**Background**

Laboratories fill microplates with eight-channel pipettes, which draw from one shared pool of liquid. Many reagents are costly and used a few millilitres at a time, and in a large basin too much stays behind. We need a small, open, sterile reagent trough that stands on the bench and is thrown away after one use.

**Goals**

- The user fills 5 mL by eye, within 0.5 mL. The trough takes 8 mL before it runs over.
- All eight tips reach the last liquid together. At 1 mm of depth, no more than 0.2 mL is left.
- Tips pressed on the bottom can still draw.
- Leftover liquid pours back from any corner into a 50 mL tube (mouth about 27 mm), without wetting the outside of the trough.
- Knocked at its top edge, the trough slides and does not tip over.
- Fifty empty troughs stack within 400 mm and lift apart singly.

**Constraints**

- Tips: 9 mm pitch, 63 mm between the outer two; about 1 mm across at the end and 3 mm across 15 mm higher up.
- Size: at most 115 x 60 mm on the bench, and 20 mm high so that short tips reach the bottom.
- Mass: at most 5 g empty, to limit waste.
- Loads: 2 N downward from the tips together, and a 3 N finger pinch across the long sides at mid-height, without a lasting dent.
- Contents: water, buffers and culture media at 4 to 40 °C.
- Each is sealed in a thin film bag, which it must not pierce, and sterilised there by radiation at 20 to 30 kGy.
- Volume: 500,000 a year.
- Cost: at most €0.10 each, with its share of tooling but without bag and sterilising.

**Design reasoning**

### What the eight tips and the last drop demand

The outer tips are 63 mm apart and 1 mm across, so the bottom must be level for at least 64 mm. Over that length, 0.2 mL at 1 mm of depth allows a cross-section of only about 3 mm². This settles the shape of the trough.

The loads are small: 2 N down on the bottom, 3 N across the sides, and 5 g of liquid. The harder limits are 5 g of mass and €0.10.

### Choosing the cross-section and the way it is made

I compare the sections at a bottom length of 67 mm.

| Choice | Option | Result |
|---|---|---|
| Section | Flat bottom, 21 mm wide | 21 x 1 x 67 = 1.4 mL left at 1 mm; fails |
| | Half-round, R10.5 | 6.0 mm² x 67 = 0.40 mL left; fails |
| | Slot 6 mm wide with a round bottom | 0.21 mL left, and 20.5 mm deep for 8 mL; fails on both |
| | **V with a narrow flat** | 0.10 mL left; chosen |
| Process | Injection moulding, same shape, 0.8 mm wall | About 8 g; too heavy |
| | Injection moulding, bare trough on legs | Could meet the mass, but needs a closed, two-sided mould |
| | **Thermoforming** | About 4 g, with a one-sided tool; chosen |
| Material | Polypropylene | Radiation embrittles ordinary grades, and the sheet sags when hot |
| | Clear polystyrene | Cracks more easily when trimmed |
| | **White high-impact polystyrene (HIPS)** | Forms easily, bears the dose, and gives coloured liquid a light background; chosen |

The cost aim decides between the last two processes. A forming tool has one shaped side and sees little pressure, so many impressions are cheap. At 4 g, the plastic in each trough costs about a cent.

### The V and its bottom

Each long wall leans 34° from upright, which gives an included angle of 68°. The trough is 21 mm wide at the rim before its edge is rounded, and 14.9 mm deep. Being shallower than it is wide, it thins the hot sheet less than a deep slot would. The end walls lean 7°.

The walls run down to a bottom 0.9 mm wide. Its R0.4 rounds leave about 0.5 mm of flat, so a 1 mm tip rests on the rounds, about 0.1 mm above the floor. As drawn, liquid can still enter along the trough, and the tip cannot seal. The level part is about 66 mm long, which leaves 1 mm beyond each outer tip.

At 9.8 mm of depth the V holds 5.0 mL. The surface there is about 14.1 x 69.2 mm, so each millimetre of level is worth 0.98 mL. The user must therefore read the level within about 0.5 mm. A raised line on the far wall, 15 mm long and 0.3 mm proud (measured level, before its edges are rounded), marks it at 10.9 mm above the bench. Its top slopes at 45°, so that tips slide over it and liquid drains off.

### Standing up without extra parts

A V has nothing to stand on. I bring the sheet down to the bench to be trimmed there, so it forms the stand too: from the trough over a rim, down a skirt and out into a flange.

The flange measures 100 x 49.5 mm and the rim is 16 mm high. Pushed slowly at the rim, the trough would tip before it slid only if friction exceeded 24.75 / 16 = 1.5, far above plastic on a bench. The flange corners are R9, to spare the bag.

The underside of the V hangs 0.7 mm above the bench, so the flange alone carries the trough and it does not rock. If the tips push the bottom down that far, the bench stops it.

The skirt leans 12° at the sides and 8° at the ends. A 1.4 mm step runs along both long sides, 6 mm above the bench, and stiffens them against the pinch.

### Pouring from four corners

A round channel, R3.4, leaves each corner of the trough diagonally. It climbs at 12°, so what stays in it runs back when the trough is set down. After rounding, its crest is about 15.5 mm above the bench, lower than the rim.

The lips reach past the corners of the skirt, so each gets a column under it that widens toward the base. The lip overhangs its column by 0.35 mm, which gives the stream an edge to leave from. This is an undercut on the tool. I keep it that small so that the warm shell strips off.

The flange reaches 6.3 mm past each lip. The columns leave only about 3 mm of flat for the trimming knife at the ends, so the flange cannot be cut back by itself. As drawn, the price is paid in pouring, as the check shows.

### Stacks that come apart

Plain tapers would wedge. Each long side has two indents with a ledge 9.5 mm above the bench. The ledge's underside, at 9.1 mm, lands on the rim below, so the troughs stack 16 − 9.1 = 6.9 mm apart.

An indent must not sit above an indent, or the ledge finds little rim. One pair is 49 mm apart and the other 35 mm, and every other trough lies end for end. The ledge then overlaps the rim by about 1.4 mm a side. Stacked the same way round, it catches by only 0.3 mm.

The backs of the indents have 1° of draft so that they release, and therefore they notch the edge of the rim by 1.1 mm.

### One sheet, one stroke

| Piece | Count | Material | Process | What it asks of the shape |
|---|---|---|---|---|
| Reservoir | 1 | HIPS, white, 0.8 mm sheet | Drawn hot over a raised tool, blown off warm, trimmed round the flange | Draft, rounded edges, one skin without ribs, a flat flange |

Forming roughly doubles the area, so 0.8 mm of sheet becomes about 0.4 mm of wall on average. I expect about 0.2 mm at the thinnest place.

The sheet is bought on rolls and the bags are bought in. Nothing is assembled. The order is: form, strip warm, trim, stack end for end, check for leaks, bag singly, irradiate.

### Check against the brief

| Target | Verdict |
|---|---|
| 5 mL by eye, within 0.5 mL | 5.0 mL at the line as drawn; a wall 0.2 mm thinner adds about 0.3 mL, so samples must be measured; reading to be tested with users |
| 8 mL before running over | Met: over 10 mL up to the spout crests |
| At most 0.2 mL at 1 mm | Met: 0.10 mL |
| Eight tips reach the bottom together | Met: 66 mm level, 64 mm needed |
| Pressed tips still draw | Likely for 1 mm tips: as drawn they rest on the rounds, 0.1 mm above the floor; to be tested, as the tool does not shape the upper face |
| Clean pouring from any corner | Missed for larger leftovers poured slowly; to be tested for small ones; the channel, at most 6.8 mm wide before its edges are rounded, suits the tube's 27 mm mouth |
| Slides, does not tip | Met for a slow push: it would tip only at a friction coefficient above 1.5; a sharp knock is to be tested |
| Fifty in 400 mm | Met: 49 x 6.9 + 16 = 354 mm |
| Lift apart singly | To be tested |
| 115 x 60 x 20 mm | Met: 100 x 49.5 x 16 mm |
| At most 5 g | Met: 4,880 mm² x 0.8 mm x 1.04 g/cm³ = 4.1 g |
| 2 N from the tips, 3 N pinch | To be tested; I estimate 12 MPa in the skirt under the pinch at the drawn 0.4 mm wall, against a strength of about 24; 0.2 mm would see four times as much, 48 |
| 4 to 40 °C, watery contents, radiation | Suits HIPS; to be confirmed on irradiated samples |
| Bag not pierced | To be tested |
| €0.10 | Not costed; before release, sheet with its waste, forming, trimming, leak check and the tool's share must be quoted at 500,000 a year |

The weak spots are these:

- **Pouring.** A full 5 mL starts to run at about 6° of tilt, but a stream falling plumb clears the flange only from about 24°. I estimate that leftovers under 0.7 mL start late enough. More must be tipped briskly, or it drips on the flange. New corners alone cannot cure this: to clear at 6°, the flange could reach only 6.3 x tan 6° / tan 24° = 1.5 mm past the lip, and the knife's flat takes about 3 mm. Before release the trough must be redrawn with its trimmed edge up at the rim and hollow feet inside the lips, and checked afresh against the brief; samples must show that its outside stays dry when 5 mL is poured slowly. The model does not have this change yet: it still has the flange down at the bench and the columns under the lips.
- **Lips.** Stripping may strain the plastic by up to 5% at one spot under each lip, by my estimate, more than it springs back from. The overhang must shrink until the strain springs back, or the tool needs a part there that draws clear. First samples need a look there for drag marks.
- **Indents.** Their backs have 1° of draft and their sides 0.5°, less than the 3° I would like. The redrawn trough must have it, with the stacking worked out again, as the notches in the rim deepen.
- **Stacking.** Most of the ledge's overlap falls on rounded edges, and the lips clear the columns above by only 0.2 mm. Troughs stacked the same way round can jam when pressed. The redraw must also give the ledges more flat to land on and the lips a wider gap.
- **Thin places.** At 0.2 mm the wall has little reserve, so samples are checked for leaks and dents. Where it is pinched, the skirt needs about 0.28 mm; if samples have less, the sheet must be thicker, and 5 g allows up to 0.98 mm. That is enough only if they have at least 0.23 mm; below that, the forming must also be changed to leave more plastic there.

design.py (build123d, millimetres) builds the pieces and their assembly, and ends with product, the parts list, where each made piece names the folder of its shop programs. Its other words: bodies: what moves as one, the first standing still; order: each copy with the way it comes from, and how far; carries: the load of its use; yearly: how many are made in a year; spec: the ratings, loads, sizes and flows of such a product; fills: oil, gas, sand, potting or vacuum in a vessel, not drawn.

FILE: design.py
from math import atan2, cos, degrees, radians, tan

from build123d import *


SHEET = 0.8  # before forming
WALL = 0.4  # the mean after forming, which leaves about 0.2 at the thinnest place
HEIGHT = 16
FLANGE_L, FLANGE_W, FLANGE_R = 100, 49.5, 9

# Skirt
RIM_L, RIM_W = 82, 30
END_DRAFT, SIDE_DRAFT = 8, 12
STEP_W, STEP_Z = 1.4, 6
EDGE_R, FOOT_R = 0.8, 0.7

# Corner columns: half axes along and across the corner's diagonal
COLUMN_TOP, COLUMN_FOOT = (9, 5.7), (11.9, 8.6)
COLUMN_BLEND = 4

# Trough: its level bottom takes eight tips at the ANSI/SLAS 4 pitch of 9, 63 from first to last
MOUTH_L, MOUTH_W, MOUTH_R = 72, 21, 1.5  # the length reaches into the rounded edge
TROUGH_L = 70.5  # between the end walls, before the mouth is rounded
V_DRAFT, V_END_DRAFT, V_BLEND = 34, 7, 2.5
BOTTOM_Z, ROOT_R = 1.1, 0.4  # the V runs down to a bottom as narrow as a tip's end

# Fill line: its top slopes so that tips slide over it and liquid drains off
FILL_Z = 10.9  # the level of 5 mL
FILL_L, FILL_PROUD, FILL_SLOPE, FILL_DRAFT, FILL_R = 15, 0.3, 45, 5, 0.5

# Spouts: round channels that climb to the lips and end a little under the rim
SPOUT_R, SPOUT_SLOPE, SPOUT_DIP, THROAT_R = 3.4, 12, 0.2, 3
LIP_REACH, LIP_R, LIP_BLEND = 10.6, 2.5, 2  # the reach is along the diagonal, before the edge is rounded
LIP_LEAN = 25  # the overhang is kept to 0.35, so that the warm shell strips from the tool

# Stacking lugs: the pairs are staggered, and every other shell of a stack lies end for end,
# so that each ledge lands on the flat of the rim below
LUG_PITCH_NEAR = 49
LUG_PITCH_FAR = 35
LUG_W, LUG_Z, LUG_SPLAY, LUG_R, LUG_BLEND = 3, 9.5, 30, 0.3, 1
LUG_DEPTH, LUG_DRAFT = 2.4, 1  # the back has draft in place of an undercut, and so runs out in the rim's edge

BASE = 3  # depth of the solid forms under the flange
CORNERS = [Location((x * MOUTH_L / 2, y * MOUTH_W / 2), degrees(atan2(y, x))) for x in (1, -1) for y in (1, -1)]


def slope(angle):
    return tan(radians(angle))


def skirt_x(z):
    return RIM_L / 2 + (HEIGHT - z) * slope(END_DRAFT)


def skirt_y(z):
    return RIM_W / 2 + (HEIGHT - z) * slope(SIDE_DRAFT)


def trough_x(z):
    return TROUGH_L / 2 - (HEIGHT - z) * slope(V_END_DRAFT)


def trough_y(z):
    return MOUTH_W / 2 - (HEIGHT - z) * slope(V_DRAFT)


def creases(body, below=HEIGHT - 1):
    """The edges between the flange and that height at which two faces meet at an angle."""
    normals = {}
    for face in body.faces():
        for edge in face.edges().filter_by_position(Axis.Z, WALL, below):
            normals.setdefault(edge, []).append(face.normal_at(edge @ 0.5))
    return [edge for edge, n in normals.items() if n[0].get_angle(n[-1]) > 5]


def column(inset):
    """A corner column, with the pouring lip that leans out of its top."""
    with BuildPart() as body:
        for z, (along, across) in ((HEIGHT, COLUMN_TOP), (0, COLUMN_FOOT)):
            with BuildSketch(Plane.XY.offset(z)):
                Ellipse(along - inset, across - inset, rotation=180)
        loft()
        with Locations(Pos(LIP_REACH, 0, HEIGHT) * Rot(Y=LIP_LEAN) * Pos(X=-LIP_R)):
            Cylinder(LIP_R - inset, HEIGHT, rotation=(0, 0, 180))
        split(bisect_by=Plane.XY.offset(HEIGHT), keep=Keep.BOTTOM)
        fillet(creases(body, HEIGHT - WALL), LIP_BLEND + inset)
    return body.part


def lug(inset):
    """The room of one indent: a level ledge, a nearly upright back and splayed sides."""
    back, reach = skirt_y(LUG_Z) - LUG_DEPTH - inset, 2 * LUG_DEPTH
    with BuildPart() as body:
        with BuildSketch(Plane.XY.offset(LUG_Z - inset)), Locations((0, -back - reach / 2)):
            Trapezoid(LUG_W + inset + 2 * reach * slope(LUG_SPLAY), reach, 90 - LUG_SPLAY)
        extrude(amount=HEIGHT, dir=(0, slope(LUG_DRAFT), 1))
        fillet(body.edges(), LUG_R + inset)
    return body.part


def skirt(inset):
    with BuildPart() as body:
        for z in (HEIGHT, 0):
            with BuildSketch(Plane.XY.offset(z)):
                Rectangle(2 * (skirt_x(z) - inset), 2 * (skirt_y(z) - inset))
        loft()
        with Locations(*CORNERS):
            add(column(inset))
        fillet(creases(body), COLUMN_BLEND + inset)

        # The step along both sides runs out in the columns
        with BuildSketch(Plane.YZ) as step:
            Trapezoid(2 * (skirt_y(0) + STEP_W - inset), STEP_Z - inset, 90 - SIDE_DRAFT, align=(Align.CENTER, Align.MIN))
            fillet(step.vertices().group_by(Axis.Y)[-1], EDGE_R - inset)
        extrude(amount=MOUTH_L / 2, both=True)
        fillet(creases(body), EDGE_R + inset)

        # Two stacking lugs in each side
        for turn, pitch in ((0, LUG_PITCH_NEAR), (180, LUG_PITCH_FAR)):
            with GridLocations(pitch, 0, 2, 1):
                add(lug(inset), rotation=(0, 0, turn), mode=Mode.SUBTRACT)
        fillet(creases(body), LUG_BLEND - inset)
    return body.part


def trough(inset):
    """The room for the liquid."""
    with BuildPart() as body:
        for z, radius in ((HEIGHT + 1, V_BLEND), (BOTTOM_Z - inset, ROOT_R)):
            with BuildSketch(Plane.XY.offset(z)):
                RectangleRounded(2 * (trough_x(z) + inset), 2 * (trough_y(z) + inset / cos(radians(V_DRAFT))), radius + inset / 2)
        loft()
        fillet(body.edges().group_by(Axis.Z)[0], ROOT_R + inset / 2)
    return body.part


def basin(inset):
    """A block as high as the rim, with the trough and the four spouts sunk in it."""
    spout = Pos(LIP_REACH, 0, HEIGHT - SPOUT_DIP) * Rot(Y=90 - SPOUT_SLOPE) * Pos(X=-SPOUT_R)
    with BuildPart() as body:
        with BuildSketch():
            Rectangle(FLANGE_L, FLANGE_W)
        extrude(amount=HEIGHT - inset)
        add(trough(inset), mode=Mode.SUBTRACT)
        with Locations(*[corner * spout for corner in CORNERS]):
            Cylinder(SPOUT_R + inset, 2 * MOUTH_W, rotation=(0, 0, 180), mode=Mode.SUBTRACT)
        rim = body.faces().sort_by(Axis.Z)[-1]
        fillet(body.edges(Select.NEW) - rim.edges(), THROAT_R - inset)
        rim = body.faces().sort_by(Axis.Z)[-1]
        fillet(rim.inner_wires().edges(), MOUTH_R - inset)
    return body.part


def fill_line(inset):
    """A low ridge on the far wall of the trough."""
    with BuildPart() as body:
        with BuildSketch(Plane.YZ), Locations((trough_y(FILL_Z) - FILL_PROUD, FILL_Z)):
            Polygon((0, 0), (-2 * slope(FILL_DRAFT), -2), (2, -2), (2, 2 * slope(FILL_SLOPE)), align=None)
            offset(amount=-inset)
        extrude(amount=FILL_L / 2 - inset, both=True)
        fillet(body.edges(), FILL_R - inset)
    return body.part


def form(inset):
    """All that lies under the top face (inset 0), or under the underside (inset WALL)."""
    with BuildPart() as body:
        add(skirt(inset))
        add(basin(inset), mode=Mode.INTERSECT)
        fillet(creases(body, HEIGHT + 1), EDGE_R - inset)
        with BuildSketch(Plane.XY.offset(-BASE)):
            RectangleRounded(FLANGE_L, FLANGE_W, FLANGE_R)
        extrude(amount=BASE + WALL - inset)
        flange = body.faces().filter_by(Plane.XY).sort_by(Axis.Z)[1]
        fillet(flange.inner_wires().edges(), FOOT_R + inset)
        add(fill_line(inset))
    return body.part


def make_reservoir():
    with BuildPart() as reservoir:
        add(form(0))
        add(form(WALL), mode=Mode.SUBTRACT)
    return reservoir.part


if __name__ == "__main__":
    assembly = Compound(children=[
        Location((0, 0, 0)) * make_reservoir(),  # Reservoir-1
    ])

GRIP = [0, -skirt_y(LUG_Z), LUG_Z]
BOTTOM = [0, 0, BOTTOM_Z]

product = {
    "name": "5 mL V-shaped reagent reservoir",
    "yearly": 500000,
    "pieces": {"Reservoir": {"folder": "reservoir", "material": "HIPS", "finish": "white plastic"}},
    "bodies": {"shell": ["Reservoir-1"]},
    "order": [{"put": ["Reservoir-1"]}],
    "fills": [{"in": "Reservoir-1", "of": "water", "litres": 0.005}],
    "carries": [{"on": ["Reservoir-1"], "newtons": 2}],
    "spec": {
        "size": [FLANGE_L, FLANGE_W, HEIGHT],
        "grams": 9,  # the shell's 4, and 5 of water
        "mates": [["Reservoir-1", "pitch 9"]],
        "wetted": ["Reservoir-1"],
        "meets": ["water"],
        "range_c": [4, 40],
        "loads": [
            {"on": "Reservoir-1", "newtons": 2, "way": [0, 0, -1], "at": BOTTOM},  # tips on the bottom
            {"on": "Reservoir-1", "newtons": 3, "way": [0, 1, 0], "at": GRIP},  # a pinch on the skirt
        ],
        "acts": [
            {"act": "lift", "mate": "bench", "grip": "Reservoir-1", "at": GRIP, "from": 0, "to": 100,
             "by": ["weight"], "curve": [[0, 0.04], [100, 0.04]], "source": "worked"},
            {"act": "fill to the line", "mate": "serological pipette", "hold": "Reservoir-1", "at": [0, 0, FILL_Z],
             "from": 0, "to": HEIGHT - FILL_Z, "by": ["liquid"], "source": "worked",
             "curve": [[0, 0], [HEIGHT - FILL_Z, 0.05]]},  # the liquid's weight; nothing resists the hand
            {"act": "lower eight tips to the bottom and draw", "mate": "tip 200", "hold": "Reservoir-1", "at": BOTTOM,
             "from": 0, "to": HEIGHT - BOTTOM_Z, "by": ["Reservoir-1"],
             "curve": [[0, 0], [HEIGHT - BOTTOM_Z - 0.1, 0], [HEIGHT - BOTTOM_Z, 2]], "source": "travel worked, force estimated"},
            {"act": "pour from a corner", "mate": "tube 50", "grip": "Reservoir-1", "at": GRIP, "from": 0, "to": 90,
             "by": ["weight"], "curve": [[0, 0.09], [6, 0.09], [20, 0.05], [60, 0.04], [90, 0.04]], "source": "worked"},  # degrees, N
        ],
    },
}
